I've just been to see a young telemedicine firm that equips hospitals one ward at a time. Its doctors are often at home or in another town. They want a telepresence robot with a screen, which a doctor drives to the bedside over a wireless link to look round and talk with patient and nurse. They expect to take 15 a year, each set up for one hospital.

**Getting about**
- At most 720 mm wide, and able to turn round inside a 1.0 m circle.
- At most 110 kg.
- Moves off in any direction, sideways too, at 0.9 m/s or more, and climbs 1:12 ramps.
- With the power off, staff push it aside by hand, gripping it 0.8 to 1.3 m up.

**Seeing and being seen**
- They supply a 15-inch monitor (357 x 289 mm, 2.3 kg, VESA 100) and a zoom camera with a 1/4-20 thread.
- Lens 1.4 to 1.8 m up with the view level.
- Screen and camera look the same way: 300 degrees round, 20 up and 40 down. Half a turn takes 3 s at most.

**Safety**
- It notices feet, bed frames and table tops before touching them.
- If it does touch someone, it feels this at 50 N or less.
- A foot on its edge (400 N) does no damage.
- On an emergency stop or a power failure it halts within 0.6 m and stands still, on ramps too.

**Power and upkeep**
- 24 V on board, 150 W on average, 6 hours a charge. Recharged within 12 hours from 115 V.
- One technician changes the batteries on the ward, lifting no more than 20 kg at a time.
- Indoor use on smooth floors; wiped with a damp cloth daily.

**Money**
- 20,000 dollars to build each one, and no more than 6,000 dollars of tooling in all.

# The design

## What the ward asks of the floor drive

At the 110 kg limit, a 1:12 ramp pulls with 110 × 9.81 × 0.083 = 90 N. I allow 3% for soft tyres rolling, another 32 N. The drive must therefore push with 122 N, in whichever direction it does worst.

| Drive | Sideways at once? | Verdict |
|---|---|---|
| Two driven wheels and castors | no | fails the brief |
| Three steered wheels | after steering | six motors, and a pause at each change of course |
| Three roller-rimmed wheels | yes | only small rollers meet the floor when it moves across them |
| Three driven balls | yes | full radius in every direction; more turned pieces |

I choose balls of 127 mm: one at the nose and two at the rear, 501 mm behind it and 362 mm apart. Each is driven about one axis and free across it. The axes lie 120 degrees apart, so three motors give every course.

## Driving a ball that may also roll sideways

Two transmission rollers stand on each ball, and the robot's weight presses them on. Each is a frame with a large spherical roller of 40 mm and two small barrels that complete its circle. Turning the frame drives the ball; across that, the rollers spin freely. Four acetal guide rollers keep the ball centred.

One 24 V gearmotor (2 N m, 520 rpm) turns both frames through one belt over three equal pulleys.

- Speed: 520/60 × 2π × 0.020 m = 1.09 m/s.
- Torque at the ball: 2 × 63.5/20 × 0.9 = 5.7 N m, or 90 N at the floor.
- Worst direction for three drives at 120 degrees: 1.5 × 90 = 135 N, against 122 N.

The housing is turned from thick tube, then milled. The cheeks that carry the small rollers bend on every turn, so they are 42CrMo4 with 1.5 mm root fillets.

## Six hours of current, low down

150 W for 6 hours is 900 Wh. Two 12 V, 50 Ah lead-acid blocks in series hold 1,200 Wh. A lithium pack would be lighter, but the price aim speaks for lead, and 31 kg just above the floor steadies a tall machine. Two blocks of 15.5 kg also meet the lifting limit, which a single 24 V block would break.

They lie crosswise in a folded case on a 9.53 mm base plate. Four hexagon posts carry a ledge for the power units, and four more carry the deck plate under the tower. Lead takes over a quarter of the mass limit, so frame and covers are aluminium.

## A head that turns as a whole

A fixed screen with a moving camera would be simpler, but then the doctor's face wouldn't follow his gaze. So monitor and camera share one pan-tilt head. The camera stands on a wedge that tips it 5 degrees below the screen's line, so both aim at a face about 2.2 m in front of the screen. A wedge of 13 degrees would bring that down to 0.8 m, but the camera could then look only 25 − 13 = 12 degrees up, and it needs 20.

**Pan.** Neck and head weigh about 9 kg. With an estimated 0.15 kg m², reaching 90 degrees/s in 0.2 s takes 1.2 N m. A 1.2 N m, 60 rpm gearmotor through 16:60 teeth gives about 4.2 N m and 16 rpm. The shaft is hollow, with a 28 mm bore for the head's leads, and turns in two 40 mm bearings. A pin in an arc slot stops it.

**Tilt.** The axis is 1,430 mm up and 56 mm ahead of the pan axis, so that the screen's lower edge can swing into the neck's throat. The monitor pulls with 2.3 × 9.81 × 0.075 = 1.7 N m. Two steel counterweights give back 2 × 0.60 × 9.81 × 0.113 = 1.3 N m. With camera and brackets, I estimate 1.4 N m at worst. A 0.3 N m motor through a 1:50 worm at 35% gives 5.3 N m. A slip clutch limits this to 2.4 N m, to spare fingers. The lead angle of 3.6 degrees holds the head without a brake.

## Feeling a shin, bearing a foot

Twenty-four infrared rangers look out through dark acrylic: along the flanks, at the corners, nose and rear, some at the floor and some upward.

Behind them comes touch. A 6.35 mm aluminium hoop with a rubber edge floats on three rubber mounts of 3 N/mm each. Optical sensors trip after about 3 mm: 3 × 3 × 3 = 27 N. Mounts that soft can't carry a foot, so eight skids under the hoop land on rests after 1.5 mm. Until then they don't touch, and friction can't keep the hoop from centring.

## Stopping, and being pushed

The stop button opens a contactor, and a relay then shorts the drive motors. Spring brakes on three motors would hold on a ramp, but they cost money and length. I left them out, but the creep reported below can't stay.

For pushing, a switch position frees the motors, with a little current from the batteries. If these are flat, a hand lever on the relay does it, behind the rear hatch. A bent steel handle pivots on the deck and locks on a ring of 36 teeth, in 10 degree steps. Its rear stop lets it lean 29 degrees, with the grip 0.47 m from the turning axis; one step more would put it at 0.55 m, outside the 1.0 m circle.

## Fifteen a year, almost no tooling

Moulded or thermoformed shells for hood, tower and skirts would use up the tooling money. Folded and rolled sheet needs none, and this gives the robot its flat facets. Powder coat makes them wipeable.

| Pieces | Material | Process and what it asks |
|---|---|---|
| Base and deck plates, bumper hoop, rests | 6061 | laser-cut; threads and countersinks from a jig |
| Posts | 6061 | sawn hexagon bar, tapped |
| Ledge, tower top and foot | 5052, 4.76 mm | laser-cut, then welded |
| Hood, tower walls, battery case, card cage | 5052, 1.5 to 1.9 mm | laser-cut, folded; bends of 2 mm |
| Skirts, neck cover | 5052 | laser-cut, rolled |
| Housings, pan ring and shaft, sleeves | 6061 | turned, then milled |
| Neck plates, head arms, worm carrier | 6061 | milled |
| Retainers, guide rollers | acetal | turned |
| Worm and wheel | 42CrMo4, bronze | thread chased; wheel hobbed |
| Ranger holders, skids | PA12 | nylon powder printing; slanted tunnels cost nothing extra |
| Handle | mild steel tube | bent |

Motors, belts, bearings, balls, amplifiers, charger, computer and rangers are bought.

## Leads through a turning neck

The head's leads are clipped in the tower. Their free length between clip and pan shaft takes the twist. The power units stand on the ledge, with the fuses just inside a rear hatch. Computer and motion board sit in a cage in the tower, where a fan draws air up past them.

## Building it, and getting back in

Drives go onto the base plate, and balls in from below, each closed by its retainer. Then come bumper mounts, posts, ledge, power units, deck, batteries, skirts and hoop. The wired hood is lowered on, then the tower over its card cage. Handle and head come last.

To change the batteries, the technician undoes the hoop's six screws and lifts it, takes off the right skirt and door, undoes the leads, minus first, and draws the blocks out by their straps.

## Against the brief

The model that follows doesn't yet have the brakes, push lever, outriggers, contact strips and extra rangers asked for below. All five hold up its release.

| Target | Verdict |
|---|---|
| 720 mm wide | met: 639 mm over the rubber edge |
| 1.0 m turning circle | met: 0.87 m with the handle upright, 2 × 0.47 = 0.94 m with it fully lowered |
| 110 kg | met as drawn: 97.5 kg; brakes, lever, outriggers, strips and rangers may add 12.5 kg at most, and are still to be weighed |
| 0.9 m/s in any direction | met: 1.09 m/s in the slowest |
| 1:12 ramp | to be tested: the motors give 135 N against 122 N, but the uphill balls press less on their rollers and may slip |
| Grip 0.8 to 1.3 m up | met: 1.06 to 1.17 m over its range |
| Pushed with the power off | **missed** in part: the switch needs some charge in the batteries; with flat ones, someone must open the rear hatch. A lever at the grip must free motors and brakes without current, only while held |
| Monitor and camera fit | met: VESA 100 holes, 1/4-20 screw |
| Lens 1.4 to 1.8 m up | met: 1.62 m |
| 300 degrees round, 20 up, 40 down | round met: 340. Screen met: 25 up, 45 down. Camera met: 25 − 5 = 20 up, 45 + 5 = 50 down. A face at 0.8 m sits (2.2 − 0.8) × tan 5° = 0.12 m below the picture's middle, so check that the camera's widest view still holds it |
| Half a turn in 3 s | met: about 2 s plus starting and stopping |
| Notices obstacles | feet and bed frames to be tested, above all between the beams. Table tops **missed** in part: at the rear no beam looks up, and elsewhere the upward beams end below 0.8 m (333 + 800 × sin 34° = 780 mm), so a higher top meets the tower or head unseen. Rangers must be added that look up at the rear, and out from the tower all round |
| Touch at 50 N | at the hoop, 27 N for a central push; off centre to be tested. **Missed** higher up: tower, handle and head feel nothing, and need contact strips that stop the robot at 50 N or less |
| Foot of 400 N | to be tested; estimate 165 MPa in the hoop |
| Halts within 0.6 m | to be tested; estimate 0.4 m |
| Stands still on a ramp | **missed**: creeps at about 6 cm/s on 1:12 without power. Each motor needs a spring brake of at least 90/1.5 × 0.020 = 1.2 N m at its output, and the layout must make room for it: the nose motor ends 3 mm from the battery case. That the sharper stop doesn't tip the robot has to be tested |
| 24 V, 150 W, 6 hours | to be tested: it takes 37.5 Ah of a rated 50, but lead gives less than its rating when emptied in 6 hours, and less again as it ages. Blocks that no longer give 37.5 Ah in that time must be replaced; how soon that comes has to be worked out |
| Recharge in 12 hours | 37.5 Ah at 5 A is 7.5 hours, plus the slow end of the charge; to be tested |
| 20 kg lifts | met: 15.5 kg |
| Damp cloth daily | to be tested: the covers are coated, but nose vents, speaker grille and fan slots are open |
| 20,000 dollars; 6,000 of tooling | not costed; lead batteries and folded covers serve it, the added safety parts don't. Parts, hours and tooling must be priced before release |

Other points stay open:
- About 83 N sideways at the handle lifts one ball (956 N × 0.1 m over 1.15 m). There are no outriggers, and it is no walking aid. Patients may still lean on it, so it needs outriggers beside the nose that can't strike a foot unfelt; their reach, within 720 mm of width, and their clearance on ramps have to be worked out.
- A finger under the tilting screen can get 60 to 90 N; the strip there must make the tilt back off by 50 N, and be thinner than the 6 mm left between screen and neck at 45 degrees down. A slip of the clutch also upsets the angle that the controller reckons with. So at switch-on, and whenever the doctor asks, it drives the head up by 80 degrees, more than the whole travel; the clutch slips at the upper stop, and that is home.
- The drives have no seals of their own against fluff, and the small rollers' needle bearings are open. They need seals, or a cleaning interval found by a running test on ward floors.

design.py (build123d, millimetres) builds the pieces and their assembly, and ends with product, the parts list, where each made piece names the folder of its shop programs. Part 1 of 5:

FILE: design.py
"""Hospital telepresence robot: three ball drives under a faceted hood, a tower with a push handle, and a pan-tilt head."""

import math

from build123d import *


def sin(degrees):
    return math.sin(math.radians(degrees))


def cos(degrees):
    return math.cos(math.radians(degrees))


def tan(degrees):
    return math.tan(math.radians(degrees))


UP, DOWN, RIGHT, LEFT, BACK, FRONT = (0, 0, 1), (0, 0, -1), (1, 0, 0), (-1, 0, 0), (0, 1, 0), (0, -1, 0)
SIDES = (1, -1)
STANDING, HANGING = (Align.CENTER, Align.CENTER, Align.MIN), (Align.CENTER, Align.CENTER, Align.MAX)

# Standard parts
PITCH = {2.5: 0.45, 3: 0.5, 4: 0.7, 5: 0.8, 6: 1, 8: 1.25, 10: 1.5}
CLEAR = {2.5: 2.9, 3: 3.4, 4: 4.5, 5: 5.5, 6: 6.6, 8: 9}
CAP_HEAD = {3: (5.5, 2.5), 4: (7, 3), 5: (8.5, 4), 6: (10, 5), 6.35: (9.5, 4.8), 8: (13, 6)}  # diameter, key
SMALL_KEY = {2.5: 1.5, 3: 2, 4: 2.5, 5: 3, 6: 4, 8: 5, 10: 6}
SINK = 2.24  # ISO 10642 head, in diameters
B608, B6800, B6801, B6808 = (8, 22, 7, 12.5), (10, 19, 5, 12.9), (12, 21, 5, 14.9), (40, 52, 7, 44.2)  # bore, outside, width, inner ring
LEAD_IN, SLIP, PRESS, DOWEL_PRESS, END_PLAY, CLINCH_D = 0.3, 0.02, 0.01, 0.02, 0.2, 5.4

# Plan of the base: straights and (radius, angle) turns, from the nose round the right side
NOSE_BALL_Y, REAR_BALL_X, REAR_BALL_Y = -268, 181, 233
CORNER_R, FLANK_R, BOW_ANGLE, FLANK_ANGLE = 100, 1060, 54, 32
FLANK = [(FLANK_R, FLANK_ANGLE), 4, (CORNER_R, 180 - BOW_ANGLE - FLANK_ANGLE)]
SKIRT_NOSE_Y = -362
ROUND_PLAN = ((0, NOSE_BALL_Y - CORNER_R), 0, [(CORNER_R, BOW_ANGLE), *FLANK])
SKIRT_PLAN = ((0, SKIRT_NOSE_Y), 0, [42.5, (25, BOW_ANGLE), 31, *FLANK])

# Base plate, bumper, batteries and frame
BASE_Z, BASE_T, BASE_INSET = 46, 9.53, 4
BASE_TOP = BASE_Z + BASE_T
MOUNT_D, MOUNT_H, MOUNT_SCREW, MOUNT_THREAD = 20, 30, 6, 7  # rubber mounts of the bumper, 3 N/mm each in shear
MOUNTS = [(139, -193, -28), (0, 311, 90), (-139, -193, 208)]  # x, y, outward heading
TONGUE, TONGUE_T, TONGUE_TIP, TONGUE_SCREWS, TARGET_X = (80, 36), 9.53, 37, [(32, s * 11) for s in SIDES], -32  # about each mount
HOOP_T, HOOP_W, HOOP_GAP, TRIM_D = 6.35, 26, 3, 22
HOOP_Z = BASE_TOP + MOUNT_H + TONGUE_T
RESTS_AT, REST_T, REST_FOOT, REST_TOP, REST_NOSE, REST_SCREWS = (172, 286, 612, 940), 12.7, 34, (-22, 10), 8, [(0, 12), (0, 27)]  # along the plan from the nose, and inward from it
SKID, SKID_Y, SKID_GAP = (44, 12, 10), -9.5, 1.5  # under the hoop, and clear of its rest until a foot bears on it
BATTERY, POLE_RECESS, POLE_D, POLE_L = (257, 132, 185), (30, 36, 28), 14, 12  # they lie crosswise and slide out to the right, poles first
POLE_X, POLE_Y, POLE_Z = (BATTERY[0] + POLE_L) / 2 - POLE_RECESS[0], (BATTERY[1] - POLE_RECESS[1]) / 2, BATTERY[2] - POLE_RECESS[2] / 2
GLIDE, GLIDE_YS, PULL_W, PULL_T, PULL_LOOP = (210, 20, 1.5), (39, 118), 25, 0.9, 140  # slick strips round the batteries, and their pull straps
POLE_WAYS, POLE_WAY_D = [(POLE_X, s * (BATTERY[1] / 2 + POLE_Y)) for s in SIDES], 20  # in the ledge, over plus and minus
CASE_T, CASE_FOOT, CASE_SCREW, PAD, PAD_ROOM = 1.9, (110, 26), (40, 15), (60, 20, 6), 4.5  # the pads are squeezed by a quarter
BATTERY_ROOM = 3  # over each block's width and height, which stray by 2
CASE_X, CASE_Y, CASE_H = BATTERY[0] / 2 + PAD_ROOM, BATTERY[1] + BATTERY_ROOM + GLIDE[2], BATTERY[2] + BATTERY_ROOM + 2 * GLIDE[2]
POST_AF = 19
POSTS = [(s * x, y) for s in SIDES for x, y in ((70, -152), (122, 150))]  # ahead of and behind the batteries' way

# Ball drive, about the ball's upright axis; +x is the belt side
BALL_D = 127
BALL_Z = BALL_D / 2
CRAB = 20
DRIVES = {"nose": (0, NOSE_BALL_Y, -90), "right": (REAR_BALL_X, REAR_BALL_Y, 30), "left": (-REAR_BALL_X, REAR_BALL_Y, 150)}
FLANGE_R, HOUSING_R, CAVITY_R, BALL_HOLE_D = 90, 73, 66, 134
FLANGE_Z, FLANGE_TOP, POCKET_Z, HOUSING_TOP = 87, 102, 118, 160
POCKET_BACK, POCKET_W, PLATE_X, PLATE_T, PLATE_W, PLATE_TOP = -34, 98, 38, 12.7, 124, 250
HOUSING_SCREWS = [(81 * cos(a), 81 * sin(a)) for a in (72, 155, -155, -72)]
RETAINER_SCREWS = [(80 * cos(a), 80 * sin(a)) for a in (0, 90, 180, 270)]
RETAINER_LOW, RETAINER_SEAT = 18, 38
GUIDE_ANGLES, GUIDE_D, GUIDE_Z, GUIDE_PIN = (45, 135, 225, 315), 22, 68, 6
GUIDE_X = math.sqrt(((BALL_D + GUIDE_D) / 2) ** 2 - (GUIDE_Z - BALL_Z) ** 2)
FORK_DEPTH, FORK_W, FORK_GAP = 18, 40, 24
FORK_SCREWS = [(2.5, s * 16) for s in SIDES]
ROLLER_R, ROLLER_HALF, ROLLER_PITCH = 20, 16, 50
SQUEEZE, CHEEK_RELIEF = 0.6, 1.5  # 140 to 210 N sink a roller 0.5 to 0.75 into the urethane; what does not roll lies deeper under the rollers' sphere
ROLLER_Z = BALL_Z + math.sqrt((BALL_D / 2 + ROLLER_R - SQUEEZE) ** 2 - (ROLLER_PITCH / 2) ** 2)
RIB_HALF = 0.5  # between the large roller's bearings
SMALL_AT, SMALL_HALF, CUP_D = 13.6, 7.5, 20.6
SMALL_PIN, NEEDLE_D, NEEDLE_W = 3, 6.5, 6  # HK0306 needle bearings
THRUST_BORE, THRUST_D, THRUST_T = 3.2, 8, 0.5  # washers at the small rollers' ends
NEST_HALF, NEST_END, NEST_R, NEST_CORNER = SMALL_HALF + THRUST_T + END_PLAY / 2, 5.6, 31, 2.1
NEST_Z = 2 * SMALL_AT - ROLLER_R - 0.3
WING_Z, WING_WAIST, WING_ROOT_R, WING_BLEND_R = ROLLER_HALF + 0.4, (6.7, 5.5), 1.5, 2.5
SHANK_PRESS, SHANK_FLAT_W = 0.03, 3.6  # of the pins in the end bars
BAR_X, BAR_T, BAR_HALF, BAR_W, CHEEK_TOP = 25, 8, 17.4, 16, 21
SADDLE_R, SADDLE_AT = BALL_D / 2 + CHEEK_RELIEF, BALL_D / 2 + ROLLER_R
PLATE_SCREWS = [(s * 55.5, z) for s in SIDES for z in (126, 152)]
PLATE_DOWELS = [(s * 55.5, 139) for s in SIDES]
BELT_PITCH, BELT_W, BELT_LAND = 5, 10, 0.42  # T5
PULLEY_HUB, PULLEY_FLANGE, PULLEY_L = 6, 1.5, 21
PULLEY_MID = (PULLEY_HUB + PULLEY_L) / 2
DRIVE_TEETH, DRIVE_BELT = 22, 300
PULLEY_X = PLATE_X + PLATE_T + 1
MOTOR_Z = ROLLER_Z + math.sqrt(((DRIVE_BELT - DRIVE_TEETH * BELT_PITCH - ROLLER_PITCH) / 2) ** 2 - (ROLLER_PITCH / 2) ** 2)
MOTOR_D, MOTOR_L, MOTOR_BOSS, MOTOR_SQUARE, MOTOR_PLUG, TENSION = 54, 145, 22, 31, (38, 156), 8
ENCODER_L, BRUSHES_AT = 20, 136
SHAFT_D, SHAFT_FLAT = 8, 3
GUARD_T, GUARD_HALF, GUARD_DEPTH, GUARD_ZS, GUARD_SCREWS = 2, 47, 25, (122, 235), [(s * 56, z) for s in SIDES for z in (172, 222)]

# Skirt and ledge
SKIRT_Z, LEDGE_TOP, LEDGE_T, SKIRT_T, SEAM = 105, 266, 4.76, 1.52, 0.4
LEDGE_Z = LEDGE_TOP - LEDGE_T
CLEATS_AT, CLEAT, CLEAT_PITCH, CLEAT_SCREW_Z = (87, 272, 452, 630, 920), (38, 12, 14), 23, 253  # along the skirt from the nose
STRAP_W, STRAP_T = 70, 6.35
MOTOR_WAY_X, MOTOR_WAY_D = -105, 40  # in the ledge over each motor's plugs
STRAP_SCREWS = [(-23, 247), (-23, 221), (-23, 170), (-23, 119), (23, 247)]

# Hood, by its inner faces
HOOD_T, HOOD_BEND, HOOD_GAP, DECK_TOP, DECK_T = 1.9, 2, 0.8, 520, 9.53
DECK_Z = DECK_TOP - HOOD_T
HOOD_NOSE_X, HOOD_NOSE_Y, HOOD_FLARE, HOOD_CORNER = 62, -336, 20.5, 32
DECK_YS, FOOT_YS = (-177, 109, 198), (HOOD_NOSE_Y, 233, 312)  # front edge, widest corner, rear edge
WINDOW, WINDOW_Z, WINDOW_YS, WINDOW_SCREWS = 60, 333, (-213, -50, 113), (50, 80)
STRIP_H, STRIP_T = 98, 2
CRADLE_T, CRADLE_BEND, CRADLE_W, CRADLE_SLOPE = 2.28, 2.3, 62, 34
CRADLE_WEB, CRADLE_FACET, CRADLE_LEG, CRADLE_FOOT = 22, 21, 15, 12
RANGER, RANGER_EARS, RANGER_EAR_T, RANGER_SOCKET = (29.5, 13, 13.5), 37, 1.5, (8, 4.5, 6)
FLOOR_RANGER = (29.5, 13, 21.5)  # the long-range type
HOLDER_T, HOLDER_WALL, HOLDER_PLAY, HOLDER_BOSS, HOLDER_PILOT = 3, 1.4, 0.3, (46, 12), (2.3, 9.5)  # printed ranger holders
TUNNEL, TUNNEL_PITCH, TUNNEL_L = (13, 11), 15, 90  # one for the sender and one for the receiver
FLOOR_SLANT, FLOOR_TOE, FLOOR_PITCH, FLOOR_BACK, LEVEL_BACK = 60, 20, 30, 23, 6  # of the floor beams from square to their wall; lenses behind it
CORNER_PLATE, CORNER_YS, CORNER_BACK, CORNER_MOUTH, CORNER_MOUTH_Y = (66, 90), (4, -20), 16, (31, 26), 2.5
NOSE_PLATE, NOSE_PLATE_Y = (46, 122), -63
PANEL, PANEL_T, PANEL_SCREWS, PANEL_RANGER, PANEL_VENTS = (102, 288), 3, (66, 260), -116, 46
PANEL_WAY, PANEL_WAY_Y, PANEL_NOTCH, PANEL_FLOOR, PANEL_LEVEL = (80, 204), -4, (50, 22), -45, -98  # in the hood behind the panel, and where the beams leave
JUNCTION, JUNCTION_SCREWS, JUNCTION_Y, JUNCTION_Z, JUNCTION_PLUG = (84, 30), [(s * 37, 0) for s in SIDES], -95, 358, (24, 0)  # sensor boards
JUNCTION_SOCKETS = [(x, s * 7) for x in range(-26, 11, 12) for s in SIDES]
HATCH, HATCH_WAY, HATCH_Z, HATCH_SEAL = (340, 214), (300, 178), 370, 0.8  # to fuses, amplifiers and power units
HATCH_SIGHT, HATCH_SIGHT_Y, REAR_PLATE, REAR_SCREWS = (44, 94), 8, (100, 106), (88, 80)
HATCH_SCREWS = [(x, s * (HATCH[1] + HATCH_WAY[1]) / 4) for x in (-160, 0, 160) for s in SIDES]
FAN, FAN_DEPTH, FAN_PITCH, FAN_BORE, FAN_FLANGE, CLINCH_H = 80, 25, 71.5, 76, 4.5, 2  # it draws the air from the hood up past the computer
OUTLET_SLOT, OUTLET_PITCH, OUTLET_ROWS = 5, 7.5, 9
STOP_Z, SWITCH_Z, INLET_Z, INLET_SCREWS, INLET_CUT, INLET_DEPTH = 486, 440, 488, 40, (27.5, 32), 34
DECK_WAY = (0, -58, 96, 44)  # x, y, width, depth of the cable way into the tower

# Power units on the ledge: (width, depth, height), places
EAR, EAR_T = 12, 2.5
FUSE, FUSE_AT = (36, 24, 30), (100, 258, 0)  # fuses and contactor stand just inside the hatch
BUS, BUS_AT = (110, 44, 24), (-5, 256, 0)
BLADE, BLADES, BLADE_PITCH, BLADE_Y = (4, 11, 7), 7, 10, 14.5
CONTACTOR, CONTACTOR_AT = (44, 36, 56), (-112, 256, 0)
BRAKE, BRAKE_AT, BRAKE_LEVER = (90, 36, 40), (0, 196, 0), (12, 5, 6)
HEAD_AMPLIFIER, HEAD_AMPLIFIERS_AT = (60, 25, 36), [(s * 108, 219, 90 - 90 * s) for s in SIDES]
AMPLIFIER, AMPLIFIERS_AT = (110, 25, 76), [(x, 88, 90) for x in (44, 77, 11)]  # the tall units stand behind, side by side, with their ends to the hatch
CHARGER, CHARGER_AT = (140, 52, 72), (-82, 74, 90)
CONVERTER, CONVERTER_AT = (140, 38, 72), (-29, 74, 90)
AIR_SLOT, AIR_SLOTS = (100, 8), [(x - 16.5, y) for x, y, _ in AMPLIFIERS_AT]
PLUG_H, EARTH_STUD, TAG_T, TAG_L = 10, (-175, 185), 0.8, 16
CORD_D, CORD_CLIP_Y = 8, 124  # the sheathed mains cord hangs in a clip under the deck
OPTO_BODY, OPTO_H, OPTO_EARS, OPTO_EAR_T = 12, 9, 22, 2

# Tower, by its inner faces: (at the foot, at the top)
TOWER_TOP, TOWER_HALF, TOWER_T, TOWER_BEND, TOWER_PLATE_T, TOWER_FACET = 1184, 133, 1.9, 2, 4.76, 30
TOWER_FRONT, TOWER_RETURN, TOWER_SEAM, TOWER_REAR = (-158.5, -78.5), (-120, -60), (-18, 16), (50, 90)
TOWER_SCREWS = [(s * x, y) for s in SIDES for x, y in ((86, -66), (36, 10))]
LAP_W, LAP_OVER, LAP_L, LAP_SCREWS = 28, 20, 650, (-290, 0, 290)
SPEAKER_PANEL, SPEAKER_PANEL_Z, SPEAKER_PANEL_SCREWS = (240, 266), 1025, (202, 240)
GRILLE_Y, GRILLE_RINGS, GRILLE_STEP, GRILLE_HOLE, SPEAKER_SCREWS = -40, (6, 12, 16, 20, 28), 9, 5, 87
SPEAKER_FLANGE, VOLUME_AT = 2, (-86, -88)
CAGE_Y, CAGE_W, CAGE_H, CAGE_DEPTH, CAGE_T = -136.5, 184, 384, 42, 1.52
CAGE_SCREWS = [(s * 60, -108) for s in SIDES]
STAYS, STAY_D, STAY_L, STAY_EAR = [(s * 66, CAGE_H + 4) for s in SIDES], 7.1, 22, (28, 20)  # M4 clinch standoffs that tie the cage's top to the tower
CLIP_TAB, CLIP_AT, CLIP_D, CLIP_T, CLIP_SCREW = (-8, 32, 26), (6, CAGE_H + 16, 70), 11, 1.2, 13  # grips the head's looms below their twist
STANDOFF_H, STANDOFF_D, BOARD_T = 10, 5.4, 1.6
COMPUTER, COMPUTER_AT, COMPUTER_SOCKETS = (170, 170), (0, 108), 16
COMPUTER_HOLES = [(-78.65, 74.84), (78.83, 51.98), (-78.65, -80.1), (78.83, -80.1)]  # mini-ITX
BOARD, BOARD_AT, BOARD_HOLES = (160, 100), (0, 252), (150, 90)  # Eurocard
BOARD_PLUGS = {"nose": (-14, -36), "right": (-56, -36), "left": (56, -36), "pan": (-35, -36), "tilt": (35, -36), "stop": (14, -36), "supply": (70, 0), "serial": (-70, 0),
               "rangers 1": (-52, 36), "rangers 2": (-22, 36), "rangers 3": (22, 36), **{f"optical {k}": (x, y) for k, (x, y) in enumerate(((46, 40), (58, 40), (46, 32), (58, 32)), 1)}}
DISK, DISK_AT, RADIO, RADIO_AT = (74, 62, 14), (-40, 345), (52, 62, 20), (48, 345)

# Handle
PIVOT_Y, PIVOT_Z, HANDLE_X, HANDLE_LEAN, HANDLE_RANGE = 109, 560, 179, 9, (-10, 20)  # degrees rearward; the forward stop leaves 49 for the fingers, the rear one keeps the grip inside the turning circle
TUBE_D, TUBE_WALL, TUBE_BEND, HANDLE_H, GRIP_HALF, GRIP_BACK = 31.75, 1.5, 56, 606, 60, 58
SLEEVE_D, SLEEVE_LOW, SLEEVE_TOP, SLEEVE_FLAT, SOCKET_Z, SLEEVE_SCREW_Z = 50, -27, 125, 22, 35, 75
BLOCK_X, BLOCK_T, BLOCK_W, BLOCK_H, BLOCK_SEAT, BLOCK_SCREW = 137.5, 19, 70, 85, 44, 26
STUD_D, KNOB_D, KNOB_T, KNOB_STEM, STUD_L, STUD_THREAD, KNOB_EYE = 10, 54, 16, 25, 72, 16, (14, 1)
HUB_D, DOG_W, DOG_L, DOG_SEAT, DOG_ROOM_R, WASHER_T = 32, 8, 5, 5.5, 18.5, 2
DISC_SPRING = (20, 10.2, 1.1, 1.55)  # DIN 2093 A 20: outside, bore, thickness, height
HUB_T = HANDLE_X - SLEEVE_FLAT - BLOCK_X - BLOCK_T / 2
BUSH_D, BUSH_L, SLOT_DEPTH = 16, 36.5, 8.5  # in the sleeves
LOCK_TEETH, LOCK_ANGLE, LOCK_BORE, LOCK_TIP, LOCK_MOAT = 36, 60, 21, 0.7, (5, 2.5)  # Hirth teeth, their tips' height over the pitch plane, the cutter's run-out
LOCK_TRAVEL, LOCK_GAP, SPRING_D, SPRING_WIRE, SPRING_L, SPRING_FREE = 2.5, 0.3, 16, 1.2, 7.5, 14
LOCK_SLOPE = tan(90 / LOCK_TEETH) / tan(LOCK_ANGLE / 2)  # of the teeth's roots
LOCK_X = BLOCK_X + BLOCK_T / 2 - LOCK_TIP
LOCK_RECESS, LOCK_SHOULDER = LOCK_TIP - DOG_SEAT + SPRING_L, LOCK_TIP + HUB_T - LOCK_TRAVEL
LOCK_END = HANDLE_X + SLEEVE_FLAT - WASHER_T + LOCK_GAP - BUSH_L - LOCK_X

# Pan, with z = 0 on the tower's top
PAN_RANGE, RING_D, RING_H, RING_RECESS, RING_FLOOR, RING_PILOT, RING_LOW, RING_PCD, RING_SEAT = 170, 144, 11, 108, 4, 96, -32, 126, 6
TABLE_D, TABLE_Z, TABLE_TOP, PAN_BORE, PAN_SEAT, PAN_STOP_R, STOP_PIN = 98, 5, 13, 28, 38, 40.5, 6
PAN_TEETH, PINION_TEETH, PAN_BELT, PAN_CENTRES, PAN_HEADING, PAN_PULLEY_Z = 60, 16, 390, 93.35, -30, -38
PULLEYS = {DRIVE_TEETH: (SHAFT_D, 24, 38), PINION_TEETH: (SHAFT_D, 18, 30), PAN_TEETH: (PAN_SEAT, 58, 100)}  # bore, hub, flange
PILLAR_L, PAN_PLATE_T, PAN_TENSION, HOME_AT, HOME_SPACER = 60, 3.04, 2, (-38, 0), 4
PAN_PLATE_Z = -TOWER_PLATE_T - PILLAR_L - PAN_PLATE_T
PILLAR_ANGLES, RING_ANGLES = (45, 135, 225, 315), (0, 90, 180, 270)
GEARMOTOR_D, GEARMOTOR_L, GEARMOTOR_BOSS, GEARMOTOR_SQUARE, GEARMOTOR_SHAFT, SMALL_ENCODER = 36, 96, 22, 19.8, 20, (25, 14)

# Neck, drawn in (y, z)
TILT_Y, TILT_Z, TILT_UP, TILT_DOWN = -56, 1430, 25, 45
NECK_Z = TOWER_TOP + TABLE_TOP
NECK_HALF, NECK_PLATE_T, NECK_NOSE_R, NECK_SLOPE, NECK_BACK_R, NECK_THROAT_R, NECK_HEEL = 33, 6.35, 50, 28, 112, 42, 35
NECK_IN = NECK_HALF - NECK_PLATE_T
NECK_TOP_RUN, NECK_UNDER_RUN, NECK_THROAT, NECK_TOE, NECK_SHIN = 136, 104, 127, -68, (-48, 1235)
NECK_COVER_T, NECK_INSET, NECK_EDGE_R, SPACER, FOOT_H = 1.21, 1, 3, 12, 35
NECK_SHIN_RUN, NECK_WINDOW, NECK_WINDOW_BAR = 56, (38, 42), 9
LIP_R, COVE_R, COVE_DEPTH, COVE_Z = 2, 10, 2, 25  # the foot's rounded lip, and the hollow under it
FOOT_SCREWS, FOOT_SIDE_SCREWS = (36, 56), [(-40, NECK_Z + 20), (45, NECK_Z + 20)]
LOOM_HOLE, LOOM_HOLE_D, AERIAL_HOLE_D = (34, 1250), 25, 20
MODULE, WHEEL_TEETH, WHEEL_W, WORM_D, WORM_HALF, BACKLASH = 1, 50, 10, 16, 11, 0.12
WORM_CENTRES, WORM_SLOPE = (MODULE * WHEEL_TEETH + WORM_D) / 2, 90 - 7 * 360 / WHEEL_TEETH
LEAD_ANGLE = math.degrees(math.atan(MODULE / WORM_D))
CARRIER, CARRIER_H, CARRIER_SCREWS, REAR_BEARING, CROSS_PIN, COUPLING_SCREW = (24, 74), 36, (33, 65), 39, 49, 62  # along the worm
CARRIER_DOWELS, CARRIER_SEAT = [(11, 30), (-11, 68)], 4  # they set the centre distance; plate under the screws' heads
COUPLING_D, COUPLING_L, TILT_SEAT, TILT_STOP_R, TILT_TRACK = 16, 26, 14, 32, 3
CLUTCH_D, CLUTCH_COLLAR, CLUTCH_T, CLUTCH_FLAT, CLUTCH_PITCH, CLUTCH_NUT = 28, 4, 3.04, 6.1, 1, (21, 7)  # the worm wheel's slip clutch
CLUTCH_SPRING = (28, 14.2, 1, 1.2)  # DIN 2093 B 28, squeezed from its free height of 1.8
CLUTCH_THREAD = (WHEEL_W / 2 + CLUTCH_T, NECK_IN - END_PLAY / 2)

# Head, about the tilt axis
ARM_X, ARM_T, ARM_FRONT, ARM_TOP, ARM_LOW, ARM_SCREWS = 36.5, 8, -54, 15, -25, (5, -78)
BARREL_D, BARREL_AT, FLUTE, FLUTE_AT = 8, ARM_FRONT + 9, (48, 4.5, 0.6), (-12, -12)  # barrel nuts and flutes in the arms' sides
WEIGHT_R, WEIGHT_W, WEIGHT_T, WEIGHT_ARC = 122, 38, 19, 36
WEIGHT_SCREWS = [(WEIGHT_R * cos(a), WEIGHT_R * sin(a)) for a in (2, -7)]
HEAD_PLATE_W, HEAD_PLATE_T, HEAD_PLATE_LOW, SHELF_Z = 120, 8, -85, 135
MONITOR, MONITOR_Z, MONITOR_T, MONITOR_HUMP, SCREEN, VESA = (357, 289), -10, 17, 9, (308, 232), 100
VGA_SOCKET, DC_SOCKET, SOCKET_H = (-100, -80), (-14, 90), 5  # on the monitor's back
SHELF, SHELF_Y, SHELF_T, SHELF_SCREW = (184, 70), -45, 9.5, 45
ANTENNA_X, ANTENNA_Y, ANTENNA_KNEE, ANTENNA_L, ANTENNA_SPLAY, ANTENNA_RINGS = 67, -54, 39, 150, 38, (23, 29)
JACK_AF, JACK_H, JACK_D, JACK_L = 9.5, 6, 6.35, 16
CAMERA, CAMERA_PITCH, TRIPOD_Y, LENS_D, LENS_L = (58, 110, 58), 5, 66, 56, 32
CAMERA_LID, CAMERA_SOCKET_Z = (36, 16), 16
WEDGE, WEDGE_Y, WEDGE_H, WEDGE_SEAT, WEDGE_SCREWS = (62, -34, 20), -32, 13, 4.5, [(s * 22, 11) for s in SIDES]  # width, front, rear; H under the tripod screw


# ---------------------------------------------------------------- features

HOLE_TABLE = []  # every machined hole, as a drawing lists them


def aim(point, direction):
    """A place whose z axis lies along the direction."""
    return Plane(point, z_dir=direction).location


def place(origin, x_dir, z_dir):
    return Plane(origin, x_dir, z_dir).location


def point(frame, *xyz):
    return (frame * Pos(Vector(*xyz))).position


def way(frame, direction):
    return point(frame, direction) - frame.position


def level(points, z, frame=Location()):
    return [point(frame, x, y, z) for x, y in points]


def corners(width, height, x=0, y=0):
    return [(x + a * width / 2, y + b * height / 2) for a in SIDES for b in SIDES]


def pair(width, x=0, y=0):
    return [(x + a * width / 2, y) for a in SIDES]


def circle(diameter, angles):
    return [(diameter / 2 * cos(a), diameter / 2 * sin(a)) for a in angles]


def hole(kind, points, along, d, depth, blind, sink):
    along = Vector(along).normalized()
    HOLE_TABLE.extend(dict(kind=kind, at=Vector(p), along=along, d=d, depth=depth, blind=blind, sink=sink) for p in points)
    outline = [(0, 0), (sink / 2, 0), (d / 2, (sink - d) / 2)] if sink else [(0, 0), (d / 2, 0)]
    outline.append((d / 2, depth))
    if kind == "tap" and blind:
        core = (d - PITCH[d]) / 2
        outline += [(core, depth), (core, depth + 2 * PITCH[d])]
    if kind == "ream" and blind:
        outline += [(d / 2 - 0.1, depth), (d / 2 - 0.1, depth + 0.6)]
    outline.append((0, outline[-1][1]))
    tool = Solid.revolve(Face(Wire.make_polygon([(r, 0, z) for r, z in outline])), 360, Axis.Z)
    add([aim(p, along) * tool for p in points], mode=Mode.SUBTRACT)


def drill(points, along, d, depth, blind=False, sink=0):
    hole("drill", points, along, d, depth, blind, sink)


def countersink(points, along, size, depth):
    hole("drill", points, along, CLEAR[size], depth, False, SINK * size)


def tap(points, along, size, depth, blind=False):
    hole("tap", points, along, size, depth, blind, 0)


def ream(points, along, d, depth, blind=False, lead_in=LEAD_IN):
    hole("ream", points, along, d, depth, blind, d + 2 * lead_in if lead_in else 0)


def counterbore(points, along, d, depth, blind=True):
    hole("counterbore", points, along, d, depth, blind, 0)


def seat(points, along, d, depth):
    """A bearing's or pilot's IT7 bore, with its lead-in and a shoulder to stop on."""
    hole("seat", points, along, d, depth, True, d + 2 * LEAD_IN)


def outline(*points):
    """A flat face through (u, v) corners; (u, v, radius) is reached by an arc, which turns left if the radius is positive."""
    edges = []
    for a, b in zip(points, (*points[1:], points[0])):
        start, end = Vector(*a[:2]), Vector(*b[:2])
        if len(b) == 2:
            edges.append(Edge.make_line(start, end))
            continue
        chord = end - start
        rise = math.copysign(abs(b[2]) - math.sqrt(max(b[2] ** 2 - chord.length ** 2 / 4, 0)), b[2])
        edges.append(Edge.make_three_point_arc(start, (start + end) / 2 + Vector(chord.Y, -chord.X).normalized() * rise, end))
    face = Face(Wire(edges))
    return face if face.normal_at().Z > 0 else -face


def section(*points):
    """Half the section of a round piece, in (radius, z)."""
    return Plane.XZ * outline(*points)


def walk(path, offset=0, upto=math.inf):
    """The corners of a path (start, heading, moves), offset to its right, and its last heading."""
    (x, y), heading, moves = path
    out = [(x + offset * sin(heading), y - offset * cos(heading))]
    for move in moves:
        if upto <= 0:
            break
        if isinstance(move, tuple):
            radius = math.copysign(move[0], move[1])
            length = min(radius * math.radians(move[1]), upto)
            turned = heading + math.degrees(length / radius)
            x, y, heading, arc = x + radius * (sin(turned) - sin(heading)), y - radius * (cos(turned) - cos(heading)), turned, (radius + offset,)
        else:
            length = min(move, upto)
            x, y, arc = x + length * cos(heading), y + length * sin(heading), ()
        upto -= length
        out.append((x + offset * sin(heading), y - offset * cos(heading), *arc))
    return out, heading


def station(path, distance, offset=0):
    """The place so far along a path: x along it, y to its left."""
    points, heading = walk(path, offset, distance)
    return Pos(*points[-1][:2]) * Rot(0, 0, heading)


def backward(points, mirrored=False):
    """The same corners and arcs from the other end, or their mirror image across u = 0."""
    hand, out = -1 if mirrored else 1, []
    for here, before in zip(points[::-1], [(), *points[::-1]]):
        out.append((hand * here[0], here[1], *(-hand * r for r in before[2:])))
    return out


def plan(path, offset=0):
    """The whole outline of the base from the path of its right half."""
    right = walk(path, offset)[0]
    left = backward(right, mirrored=True)
    return outline(*right[1:], *left) if len(right[1]) == 3 else outline(*right[1:], *left[:-1])


def clipped(polygon, origin, inward, distance):
    heights, out = [(p - origin).dot(inward) - distance for p in polygon], []
    for p, q, a, b in zip(polygon, polygon[1:] + polygon[:1], heights, heights[1:] + heights[:1]):
        out += [p] * (a >= 0) + ([p + (q - p) * (a / (a - b))] if a * b < 0 else [])
    return out


def fold(base, flanges, thickness, radius, gap=0.0, relief=0.0):
    """Sheet metal: a base panel and its flanges, joined by bends. The metal lies on the side from which the base's corners run anticlockwise.
    A flange is (number of the panel that it hangs on, corners); its first two corners lie on the fold. gap opens the seams, relief shortens the bends."""
    panels = [[Vector(p) for p in panel] for panel in (base, *(f[1] for f in flanges))]
    middles = [sum(panel, Vector()) / len(panel) for panel in panels]
    normals, bends = [(panels[0][1] - panels[0][0]).cross(panels[0][2] - panels[0][1]).normalized()], []

    def inward(k, a, b):
        edge, to_middle = (b - a).normalized(), middles[k] - a
        return (to_middle - edge * to_middle.dot(edge)).normalized()

    for k, (parent, _) in enumerate(flanges, 1):
        rim = panels[k]
        a, b = rim[:2]
        back, out, normal = inward(parent, a, b), inward(k, a, b), normals[parent]
        angle, hinge, hollow = (-back).get_angle(out), (-back).cross(out).normalized(), out.dot(normal) > 0
        normals.append(normal * cos(angle) + hinge.cross(normal) * sin(angle))
        centre = radius + thickness if hollow else -radius
        setback = abs(centre) * tan(angle / 2)
        panels[parent], panels[k] = clipped(panels[parent], a, back, setback), clipped(rim, a, out, setback)
        for p, q in zip(rim[1:], rim[2:] + rim[:1]) if gap else ():
            panels[k] = clipped(panels[k], p, inward(k, p, q), gap)
        bends.append((parent, k, a, back, out, setback, hinge, angle, centre))
    for panel, normal in zip(panels, normals):
        extrude(Face(Wire.make_polygon(panel)), thickness, dir=normal)
    for parent, k, a, back, out, setback, hinge, angle, centre in bends:
        spans = [sorted((p - a).dot(hinge) for p in panels[n] if abs((p - a).dot(side) - setback) < 1e-6) for n, side in ((parent, back), (k, out))]
        start, normal = a + back * setback, normals[parent]
        p, q = start + hinge * (max(s[0] for s in spans) + relief), start + hinge * (min(s[-1] for s in spans) - relief)
        revolve(Face(Wire.make_polygon([p, q, q + normal * thickness, p + normal * thickness])), Axis(start + normal * centre, hinge), angle)


def facet(polygon, z, y=None):
    """A place on an upright or sloping facet at height z, in its middle or at y: x level, y up the slope, z outward."""
    a, b, c, d = map(Vector, polygon)
    cuts = [p + (q - p) * ((z - p.Z) / (q.Z - p.Z)) for p, q in ((a, b), (b, c), (c, d), (d, a)) if (p.Z - z) * (q.Z - z) < 0]
    origin = cuts[0] + (cuts[1] - cuts[0]) * (0.5 if y is None else (y - cuts[0].Y) / (cuts[1].Y - cuts[0].Y))
    normal = (b - a).cross(c - b).normalized()
    normal *= math.copysign(1, normal.dot(Vector(origin.X, origin.Y, 0)))
    return place(origin, Vector(UP).cross(normal), normal)


# ---------------------------------------------------------------- places

DRIVE_PLACES = {name: Pos(x, y) * Rot(0, 0, heading) for name, (x, y, heading) in DRIVES.items()}
GUIDE_PLACES = [Rot(0, 0, a) * Pos(GUIDE_X, 0, GUIDE_Z) for a in GUIDE_ANGLES]
MOUNT_PLACES = [Pos(x, y) * Rot(0, 0, heading) for x, y, heading in MOUNTS]
TARGET_PLACES = [at * Pos(TARGET_X, 0, BASE_TOP) * Rot(0, 0, 90) for at in MOUNT_PLACES]
DOOR_PLACES = [Pos(s * CASE_X, 0, BASE_TOP) * Rot(0, 0, -90 * s) for s in SIDES]
CASE_SCREWS, DOOR_SCREWS = corners(2 * CASE_SCREW[0], 2 * (CASE_Y + CASE_SCREW[1])), pair(2 * CASE_SCREW[0], 0, CASE_SCREW[1])
SIDEWAYS = Plane.YZ.location  # a piece drawn in (y, z), with its thickness along x


def rim_places(path, distances, offset, z, side):
    """Along one side of a plan of the base: y points inward."""
    start, heading, moves = path
    stations = [Plane(station((start, heading, [*moves, REAR_BALL_X]), s, offset)) for s in distances]
    return [place((side * p.origin.X, p.origin.Y, z), (p.x_dir.X, side * p.x_dir.Y, 0), UP) for p in stations]


def cleat_places(side):
    """On the skirt's inner face, under the ledge."""
    return rim_places(SKIRT_PLAN, CLEATS_AT, -SKIRT_T, LEDGE_Z, side)


REST_PLACES = [at for side in SIDES for at in rim_places(ROUND_PLAN, RESTS_AT, 0, BASE_TOP, side)]
SKIRT_REAR_Y = walk(SKIRT_PLAN)[0][-1][1]
STRAP_PLACES = [place((0, SKIRT_NOSE_Y + SKIRT_T, 0), RIGHT, FRONT), place((0, SKIRT_REAR_Y - SKIRT_T, 0), LEFT, BACK)]


def hood_ring(ys, z):
    """The hood's six corners at one height, anticlockwise from the front right."""
    front, widest = (HOOD_NOSE_X + (y - HOOD_NOSE_Y) * tan(HOOD_FLARE) for y in ys[:2])
    right = [(front, ys[0], z), (widest, ys[1], z), (widest - (ys[2] - ys[1]) * tan(HOOD_CORNER), ys[2], z)]
    return right + [(-x, y, z) for x, y, z in right[::-1]]


DECK_RING, FOOT_RING = hood_ring(DECK_YS, DECK_Z), hood_ring(FOOT_YS, LEDGE_TOP + HOOD_GAP)
HOOD_FACETS = [[DECK_RING[k], DECK_RING[(k + 1) % 6], FOOT_RING[(k + 1) % 6], FOOT_RING[k]] for k in range(6)]
RIGHT_SIDE, RIGHT_CORNER, REAR_FACET, LEFT_CORNER, LEFT_SIDE, NOSE_FACET = HOOD_FACETS
SIDE_WINDOWS = [facet(side, WINDOW_Z, y) for side in (RIGHT_SIDE, LEFT_SIDE) for y in WINDOW_YS]
CORNER_WINDOWS = [facet(corner, WINDOW_Z) for corner in (RIGHT_CORNER, LEFT_CORNER)]
PANEL_PLACE, HATCH_PLACE = facet(NOSE_FACET, (DECK_Z + LEDGE_TOP) / 2), facet(REAR_FACET, HATCH_Z)
PANEL_NUTS = corners(*PANEL_SCREWS)
RIGHT_JUNCTION, LEFT_JUNCTION = (facet(side, JUNCTION_Z, sum(WINDOW_YS[1:]) / 2) * Pos(0, 0, HOOD_T - STANDOFF_H) * Rot(0, 180, 0) for side in (RIGHT_SIDE, LEFT_SIDE))
JUNCTION_PLACES = [RIGHT_JUNCTION, Pos(0, JUNCTION_Y, LEDGE_Z + STANDOFF_H), LEFT_JUNCTION]
STOP_PLACE, SWITCH_PLACE, INLET_PLACE = facet(RIGHT_CORNER, STOP_Z), facet(RIGHT_CORNER, SWITCH_Z) * Pos(-22, 0), facet(REAR_FACET, INLET_Z) * Pos(-CHARGER_AT[0], 0)
CORD_PILLAR, CORD_CLIP_Z = (CHARGER_AT[0] + CLIP_SCREW, CORD_CLIP_Y), DECK_Z - DECK_T - PILLAR_L
HOOD_EARTH = INLET_PLACE * Pos(-50, 0) * Rot(0, 180, 0)  # on the inner face


def tower_edge(which, side, z):
    """A point on one of the tower's long edges."""
    share = (z - DECK_TOP) / (TOWER_TOP - DECK_TOP)
    y, turn = (ends[0] + (ends[1] - ends[0]) * share for ends in (which, TOWER_RETURN))
    return (side * (TOWER_HALF - max(y - turn, 0) * tan(TOWER_FACET)), y, z)


def tower_panel(first, second):
    """The panel between two long edges, each given as (edge, side)."""
    low, high = DECK_TOP + SEAM, TOWER_TOP
    return [tower_edge(*first, high), tower_edge(*first, low), tower_edge(*second, low), tower_edge(*second, high)]


def tower_plate(z):
    """The outline of a level plate that fits inside the leaning walls."""
    right = [tower_edge(TOWER_FRONT, 1, z + TOWER_PLATE_T)[:2], tower_edge(TOWER_RETURN, 1, z)[:2], tower_edge(TOWER_REAR, 1, z)[:2]]
    face = outline(*right, *backward(right, mirrored=True))
    return face.fillet_2d(TOWER_BEND + 1, face.vertices())


TOWER_FACE = tower_panel((TOWER_FRONT, -1), (TOWER_FRONT, 1))
TOWER_LEAN = Vector(0, TOWER_FRONT[1] - TOWER_FRONT[0], TOWER_TOP - DECK_TOP).normalized()
SPEAKER_PLACE = facet(TOWER_FACE, SPEAKER_PANEL_Z)
TOWER_BACK = tower_panel((TOWER_REAR, 1), (TOWER_REAR, -1))
FAN_PLACE = facet(TOWER_BACK, SPEAKER_PANEL_Z) * Rot(0, 180, 0)
CAGE_PLACE = place((0, CAGE_Y, DECK_TOP + CAGE_T), LEFT, Vector(LEFT).cross(TOWER_LEAN))  # on the face that carries the boards
STAY_PLACE = CAGE_PLACE * Pos(0, 0, Plane(CAGE_PLACE).to_local_coords(SPEAKER_PLACE.position).Z - TOWER_T)  # on the tower's outer face
CLIP_HOLE = Vector(CLIP_AT) + (CLIP_SCREW, 0, 0)


def lap_place(side):
    """On the inner face of the tower, in the middle of a seam strip: y along the seam, z outward."""
    on = Plane(facet(tower_panel((TOWER_RETURN, side), (TOWER_SEAM, side)), (DECK_TOP + TOWER_TOP) / 2))
    low, high = (Vector(tower_edge(TOWER_SEAM, side, z)) for z in (DECK_TOP, TOWER_TOP))
    return place((low + high) / 2, (high - low).cross(on.z_dir) * side, on.z_dir) * Pos(LAP_W / 2 - LAP_OVER, 0)


LAP_HOLES = [(-3, y) for y in LAP_SCREWS]
HANDLE_PLACE = Pos(0, PIVOT_Y, PIVOT_Z) * Rot(-HANDLE_LEAN, 0, 0)
BLOCK_SCREWS = corners(2 * BLOCK_X, 2 * BLOCK_SCREW, 0, PIVOT_Y)
PAN_PLACE = Pos(0, 0, TOWER_TOP) * Rot(0, 0, PAN_HEADING)
HEAD_PLACE = Pos(0, TILT_Y, TILT_Z)
CAMERA_SEAT = Pos(0, 0, WEDGE_H) * Rot(CAMERA_PITCH, 0, 0)  # on the wedge

# The neck's rim runs from its heel up the back, round the tilt axis and into the throat
NECK_CROWN = (TILT_Y + NECK_NOSE_R * sin(NECK_SLOPE), TILT_Z + NECK_NOSE_R * cos(NECK_SLOPE))
NECK_BACK = 180 - NECK_SLOPE - NECK_HEEL
HEEL_RUN = 32
NECK_START = walk((NECK_CROWN, -NECK_SLOPE, [NECK_TOP_RUN, (NECK_BACK_R, -NECK_BACK), HEEL_RUN]))[0][-1]
NECK_RIM = (NECK_START, NECK_HEEL, [HEEL_RUN, (NECK_BACK_R, NECK_BACK), NECK_TOP_RUN, (NECK_NOSE_R, 180), NECK_UNDER_RUN, (NECK_THROAT_R, -NECK_THROAT), NECK_SHIN_RUN])
CROWN_AT = HEEL_RUN + NECK_BACK_R * math.radians(NECK_BACK) + NECK_TOP_RUN
HEEL_PLACE, *SPACER_PLACES = (station(NECK_RIM, s, -NECK_INSET - NECK_COVER_T) for s in (HEEL_RUN / 2, CROWN_AT - 100, CROWN_AT + NECK_NOSE_R * math.pi + 70))
AERIAL_PLACE = station(NECK_RIM, CROWN_AT - 123, -NECK_INSET - NECK_COVER_T)  # way out for the leads of camera and aerials and the monitor's supply
WORM_PLACE = place((TILT_Y + WORM_CENTRES * sin(WORM_SLOPE), TILT_Z + WORM_CENTRES * cos(WORM_SLOPE), 0), DOWN, (cos(WORM_SLOPE), -sin(WORM_SLOPE), 0))


def on_ledge(x, y, turn):
    return Pos(x, y, LEDGE_TOP) * Rot(0, 0, turn)


def ears(size):
    return pair(size[0] + EAR)


LEDGE_UNITS = [*(("Servo amplifier", AMPLIFIER, at) for at in AMPLIFIERS_AT), *(("Head amplifier", HEAD_AMPLIFIER, at) for at in HEAD_AMPLIFIERS_AT), ("Charger", CHARGER, CHARGER_AT),
               ("Converter", CONVERTER, CONVERTER_AT), ("Brake relay", BRAKE, BRAKE_AT), ("Contactor", CONTACTOR, CONTACTOR_AT), ("Terminal block", BUS, BUS_AT), ("Main fuse", FUSE, FUSE_AT)]
BOARD_SCREWS = [*corners(*BOARD_HOLES), *((0, s * BOARD_HOLES[1] / 2) for s in SIDES)]
CAGE_STANDOFFS = [*((x + at[0], y + at[1]) for at, holes in ((COMPUTER_AT, COMPUTER_HOLES), (BOARD_AT, BOARD_SCREWS)) for x, y in holes),
                  *pair(DISK[0] + EAR, *DISK_AT), *pair(RADIO[0] + EAR, *RADIO_AT)]


# ---------------------------------------------------------------- ball drive

def make_housing_blank():
    with BuildPart() as blank:
        revolve(section((CAVITY_R + 1, BASE_TOP), (FLANGE_R, BASE_TOP), (FLANGE_R, FLANGE_TOP - 1), (FLANGE_R - 1, FLANGE_TOP), (HOUSING_R, FLANGE_TOP),
                        (HOUSING_R, HOUSING_TOP - 1), (HOUSING_R - 1, HOUSING_TOP), (32, HOUSING_TOP), (32, 123), (CAVITY_R, 90), (CAVITY_R, BASE_TOP + 1)), Axis.Z)
    return blank.part


def make_ball_housing():
    blank = make_housing_blank()
    with BuildPart() as housing:
        add(blank)
        with BuildSketch(Plane.XY.offset(POCKET_Z)):  # room for the rollers, and the flat for the motor plate
            with Locations((POCKET_BACK, 0)):
                RectangleRounded(2 * HOUSING_R, POCKET_W, 7, align=(Align.MIN, Align.CENTER))
            with Locations((PLATE_X, 0)):
                Rectangle(HOUSING_R, 2 * HOUSING_R, align=(Align.MIN, Align.CENTER))
        extrude(amount=HOUSING_TOP, mode=Mode.SUBTRACT)
        with BuildSketch(Plane.XY.offset(FLANGE_Z)):  # windows that locate the forks
            for angle in GUIDE_ANGLES[:2]:
                Rectangle(3 * FLANGE_R, FORK_W + 0.2, rotation=angle)
        extrude(amount=-FLANGE_Z, mode=Mode.SUBTRACT)
        drill(level(HOUSING_SCREWS, BASE_TOP), UP, CLEAR[6], FLANGE_TOP - BASE_TOP)
        drill([p for at in GUIDE_PLACES for p in level(FORK_SCREWS, FLANGE_Z - GUIDE_Z, at)], UP, CLEAR[4], FLANGE_TOP - FLANGE_Z)
        seats = [(POCKET_BACK, s * ROLLER_PITCH / 2, ROLLER_Z) for s in SIDES]
        seat(seats, LEFT, B608[1], B608[2])  # 608 bearings
        counterbore(seats, LEFT, 17, B608[2] + 1.5)
        tap(level(PLATE_SCREWS, PLATE_X, SIDEWAYS), LEFT, 5, 14, blind=True)
        ream(level(PLATE_DOWELS, PLATE_X, SIDEWAYS), LEFT, 4 - DOWEL_PRESS, 9, blind=True)
    return housing.part


def make_retainer_blank():
    sphere, pilot = BALL_D / 2 + 1.5, BALL_HOLE_D / 2 - 0.2
    low, high = (math.sqrt(sphere ** 2 - (BALL_Z - z) ** 2) for z in (RETAINER_LOW + 2, BASE_Z + 3))
    with BuildPart() as blank:
        revolve(section((low, RETAINER_LOW), (62, RETAINER_LOW), (FLANGE_R, BASE_Z - 5), (FLANGE_R, BASE_Z), (pilot, BASE_Z), (pilot, BASE_Z + 2.5),
                        (pilot - 0.5, BASE_Z + 3), (high, BASE_Z + 3), (low, RETAINER_LOW + 2, -sphere)), Axis.Z)
    return blank.part


def make_retainer():
    blank = make_retainer_blank()
    with BuildPart() as retainer:
        add(blank)
        counterbore(level(RETAINER_SCREWS, RETAINER_SEAT - 10), UP, 9, 10)
        drill(level(RETAINER_SCREWS, RETAINER_SEAT), UP, CLEAR[4], BASE_Z - RETAINER_SEAT)
    return retainer.part


def make_guide_fork():
    top = FLANGE_Z - GUIDE_Z
    with BuildPart() as fork:
        with Locations((0, 0, top)):
            Box(FORK_DEPTH, FORK_W, top + 8, align=HANGING)
        with Locations((0, 0, GUIDE_D / 2 + 1.5)):
            Box(FORK_DEPTH, FORK_GAP, GUIDE_D, align=HANGING, mode=Mode.SUBTRACT)
        ream([(0, FORK_W / 2, 0)], FRONT, GUIDE_PIN - DOWEL_PRESS, FORK_W)
        tap(level(FORK_SCREWS, top), DOWN, 4, 11.5, blind=True)
    return fork.part


def make_guide_roller():
    half, bore = FORK_GAP / 2 - 0.25, GUIDE_PIN / 2 + 0.05
    with BuildPart() as roller:
        revolve(section((bore, -half), (GUIDE_D / 2 - 1.2, -half), (GUIDE_D / 2 - 1.2, half, (half ** 2 + 1.2 ** 2) / 2.4), (bore, half)), Axis.Z)
    return roller.part


def make_motor_plate():
    """Drawn in (y, z); the face at z = 0 lies on the housing."""
    with BuildPart() as plate:
        with BuildSketch():
            with Locations((0, POCKET_Z + 0.5)):
                RectangleRounded(PLATE_W, PLATE_TOP - POCKET_Z - 0.5, 2, align=(Align.CENTER, Align.MIN))
            with Locations((0, MOTOR_Z)):  # the motor slides up to tension the belt
                SlotCenterToCenter(TENSION, MOTOR_BOSS + 0.2, rotation=90, mode=Mode.SUBTRACT)
                with GridLocations(MOTOR_SQUARE, MOTOR_SQUARE, 2, 2):
                    SlotCenterToCenter(TENSION, CLEAR[4], rotation=90, mode=Mode.SUBTRACT)
        extrude(amount=PLATE_T)
        seats = level(pair(ROLLER_PITCH, 0, ROLLER_Z), 0)
        seat(seats, UP, B608[1] - PRESS, B608[2])  # 608 bearings
        counterbore(seats, UP, 17, PLATE_T, blind=False)
        drill(level(PLATE_SCREWS, 0), UP, CLEAR[5], PLATE_T)
        ream(level(PLATE_DOWELS, 0), UP, 4 + SLIP, PLATE_T)
        tap(level(GUARD_SCREWS, PLATE_T), DOWN, 3, 8, blind=True)
    return plate.part

def make_belt_guard():
    """Drawn in (y, z); its feet, at z = 0, lie on the motor plate."""
    x, (low, top), h, foot = GUARD_HALF, GUARD_ZS, GUARD_DEPTH, GUARD_SCREWS[0][1] - 10
    walls = [(0, [(s * x, low + 3, h), (s * x, top - 3, h), (s * x, top - 3, 0), (s * x, low + 3, 0)]) for s in SIDES]
    feet = [(k, [(s * x, foot, 0), (s * x, top - 3, 0), (s * PLATE_W / 2, top - 3, 0), (s * PLATE_W / 2, foot, 0)]) for k, s in enumerate(SIDES, 1)]
    ends = [(0, [(3 - x, z, h), (x - 3, z, h), (x - 3, z, 2), (3 - x, z, 2)]) for z in GUARD_ZS]
    with BuildPart() as guard:
        fold([(-x, low, h), (x, low, h), (x, top, h), (-x, top, h)], walls + feet + ends, GUARD_T, GUARD_T)
        drill(level(GUARD_SCREWS, GUARD_T), DOWN, CLEAR[3] + 0.4, GUARD_T)
    return guard.part


def make_large_roller():
    rim, seat_r, mouth, step = math.sqrt(ROLLER_R ** 2 - ROLLER_HALF ** 2), (B6800[1] + SLIP) / 2, CUP_D / 2 + 0.5, RIB_HALF + B6800[2]
    bore = [(mouth + 2 * LEAD_IN, ROLLER_HALF), (mouth, ROLLER_HALF - 2 * LEAD_IN), (mouth, step), (seat_r + LEAD_IN, step), (seat_r, step - LEAD_IN), (seat_r, RIB_HALF), (seat_r - 1, RIB_HALF)]  # 6800 bearings
    with BuildPart() as roller:
        revolve(section((rim, -ROLLER_HALF), (rim, ROLLER_HALF, ROLLER_R), *bore, *((r, -z) for r, z in bore[::-1])), Axis.Z)
    return roller.part


def make_small_roller():
    """It runs on two needle bearings; its ends hand the drive's push to two thrust washers."""
    end, bore = math.sqrt(ROLLER_R ** 2 - SMALL_HALF ** 2) - SMALL_AT, (NEEDLE_D - DOWEL_PRESS) / 2
    with BuildPart() as roller:
        revolve(section((bore, -SMALL_HALF), (end, -SMALL_HALF), (end, SMALL_HALF, ROLLER_R), (bore, SMALL_HALF)), Axis.Z)
    return roller.part


def cheek_outline():
    """The cup, and the two wings that blend into it."""
    (x, y), end = WING_WAIST, BAR_X + BAR_T / 2
    with BuildSketch() as sketch:
        Circle(CUP_D / 2)
        with PolarLocations(0, 2):
            Polygon((x, -y), (ROLLER_HALF, -BAR_W / 2), (end, -BAR_W / 2), (end, BAR_W / 2), (ROLLER_HALF, BAR_W / 2), (x, y), align=None)
        fillet([v for v in sketch.vertices() if abs(v.X) < CUP_D / 2], WING_BLEND_R)
    return sketch.sketch


def make_roller_cheek():
    """z is the large roller's axis. The cup reaches into the large roller and holds a small one; the saddle clears the loaded ball all round.
    The wings bend to and fro on every turn, with 110 MPa in the fillets at their roots."""
    shoulder, cup, end, shape = RIB_HALF + B6800[2], CUP_D / 2, BAR_X + BAR_T, cheek_outline()
    stub, rim = (B6800[0] + PRESS) / 2, SADDLE_AT - math.sqrt(SADDLE_R ** 2 - BAR_X ** 2)
    with BuildPart() as cheek:
        revolve(section((0, RIB_HALF), (stub - LEAD_IN, RIB_HALF), (stub, RIB_HALF + LEAD_IN), (stub, shoulder), (6.2, shoulder), (6.2, shoulder + 0.4), (cup, shoulder + 0.4),
                        (cup, WING_Z - WING_ROOT_R), (cup + WING_ROOT_R, WING_Z, -WING_ROOT_R), (end, WING_Z), (end, CHEEK_TOP), (0, CHEEK_TOP)), Axis.Z)
        extrude(shape, CHEEK_TOP, mode=Mode.INTERSECT)
        revolve(outline((-BAR_X, rim), (BAR_X, rim, SADDLE_R), (BAR_X, SADDLE_AT), (-BAR_X, SADDLE_AT)), Axis.X, 180, mode=Mode.SUBTRACT)
        with Locations(*level(pair(2 * BAR_X), BAR_HALF)):  # rebates that keep the end bars square
            Box(BAR_T, BAR_W, BAR_HALF - WING_Z, align=HANGING, mode=Mode.SUBTRACT)
        with BuildSketch(Plane.XY.offset(NEST_Z)) as nest:  # it follows the small roller's barrel
            add(outline((NEST_END, -NEST_HALF), (NEST_END, NEST_HALF, NEST_R), (-NEST_END, NEST_HALF), (-NEST_END, -NEST_HALF, NEST_R)))
            fillet(nest.vertices(), NEST_CORNER)
        extrude(amount=CHEEK_TOP, mode=Mode.SUBTRACT)
        ream([(0, cup, SMALL_AT)], FRONT, SMALL_PIN - DOWEL_PRESS, CUP_D, lead_in=0)
        countersink(level(pair(2 * BAR_X), CHEEK_TOP), DOWN, 3, CHEEK_TOP - BAR_HALF)
    return cheek.part


def make_end_bar():
    with BuildPart() as bar:
        Box(BAR_T, 2 * BAR_HALF, BAR_W)
        tap([(0, 0, BAR_W / 2)], DOWN, 3, BAR_W / 2 - SHAFT_FLAT)
        ream([(BAR_T / 2, 0, 0)], LEFT, B608[0], BAR_T)
        for side in SIDES:
            tap([(0, side * BAR_HALF, 0)], (0, -side, 0), 3, 8, blind=True)
    return bar.part


def roller_pin(collar_end, end, fit):
    """Its shank is pressed into an end bar up to the collar, and a screw bears on the flat; z is the distance from the roller's centre."""
    start, shank, journal = BAR_X - BAR_T / 2, (B608[0] + SHANK_PRESS) / 2, (B608[0] + fit) / 2
    with BuildPart() as pin:
        revolve(section((0, start), (shank - LEAD_IN, start), (shank, start + LEAD_IN), (shank, start + BAR_T), (6, start + BAR_T), (6, collar_end), (journal, collar_end),
                        (journal, end - 0.5), (journal - 0.5, end), (0, end)), Axis.Z)
        with Locations((SHAFT_FLAT, 0, BAR_X)):
            Box(SHAFT_D, SHAFT_D, SHANK_FLAT_W, align=(Align.MIN, Align.CENTER, Align.CENTER), mode=Mode.SUBTRACT)
    return pin.part


def make_drive_pin():
    blank = roller_pin(PLATE_X - END_PLAY, PULLEY_X + PULLEY_L, -SLIP / 2)
    with BuildPart() as pin:
        add(blank)
        with Locations((SHAFT_FLAT, 0, PULLEY_X - 1)):  # flat for the pulley's set screw
            Box(SHAFT_D, SHAFT_D, 8, align=(Align.MIN, Align.CENTER, Align.MIN), mode=Mode.SUBTRACT)
    return pin.part


def make_support_pin():
    return roller_pin(-POCKET_BACK, B608[2] - POCKET_BACK, PRESS / 2)


# ---------------------------------------------------------------- base and frame

def make_base_plate():
    with BuildPart() as plate:
        with BuildSketch():
            add(plan(ROUND_PLAN, -BASE_INSET))
            with Locations(*DRIVE_PLACES.values()):
                Circle(BALL_HOLE_D / 2, mode=Mode.SUBTRACT)
            with GridLocations(82, 78, 3, 3):  # air under the batteries
                Circle(28, mode=Mode.SUBTRACT)
            with Locations((0, 210)):
                RectangleRounded(120, 90, 20, mode=Mode.SUBTRACT)
        extrude(amount=BASE_T)
        tap([p for at in DRIVE_PLACES.values() for p in level(HOUSING_SCREWS, BASE_T, at)], DOWN, 6, BASE_T)
        tap([p for at in DRIVE_PLACES.values() for p in level(RETAINER_SCREWS, BASE_T, at)], DOWN, 4, BASE_T)
        tap(level(CASE_SCREWS, BASE_T) + [p for at in DOOR_PLACES for p in level(DOOR_SCREWS, -BASE_Z, at)], DOWN, 5, BASE_T)
        tap([p for at in TARGET_PLACES for p in level(pair(OPTO_EARS), -BASE_Z, at)], DOWN, 3, BASE_T)
        drill(level(POSTS, BASE_T), DOWN, CLEAR[8], BASE_T)
        drill(level([m[:2] for m in MOUNTS], BASE_T), DOWN, CLEAR[MOUNT_SCREW], BASE_T)
        drill([p for at in REST_PLACES for p in level(REST_SCREWS, -BASE_Z, at)], DOWN, CLEAR[5], BASE_T)
    return plate.part


def make_bumper_hoop():
    """It gives until it meets a ball housing's flange. With its six screws out, it lifts over the skirts."""
    with BuildPart() as hoop:
        with BuildSketch():
            add(plan(ROUND_PLAN, HOOP_W))
            for path in (ROUND_PLAN, SKIRT_PLAN):
                add(plan(path, HOOP_GAP), mode=Mode.SUBTRACT)
        extrude(amount=HOOP_T)
        countersink([p for at in MOUNT_PLACES for p in level(TONGUE_SCREWS, HOOP_T, at)], DOWN, 4, HOOP_T)
    return hoop.part
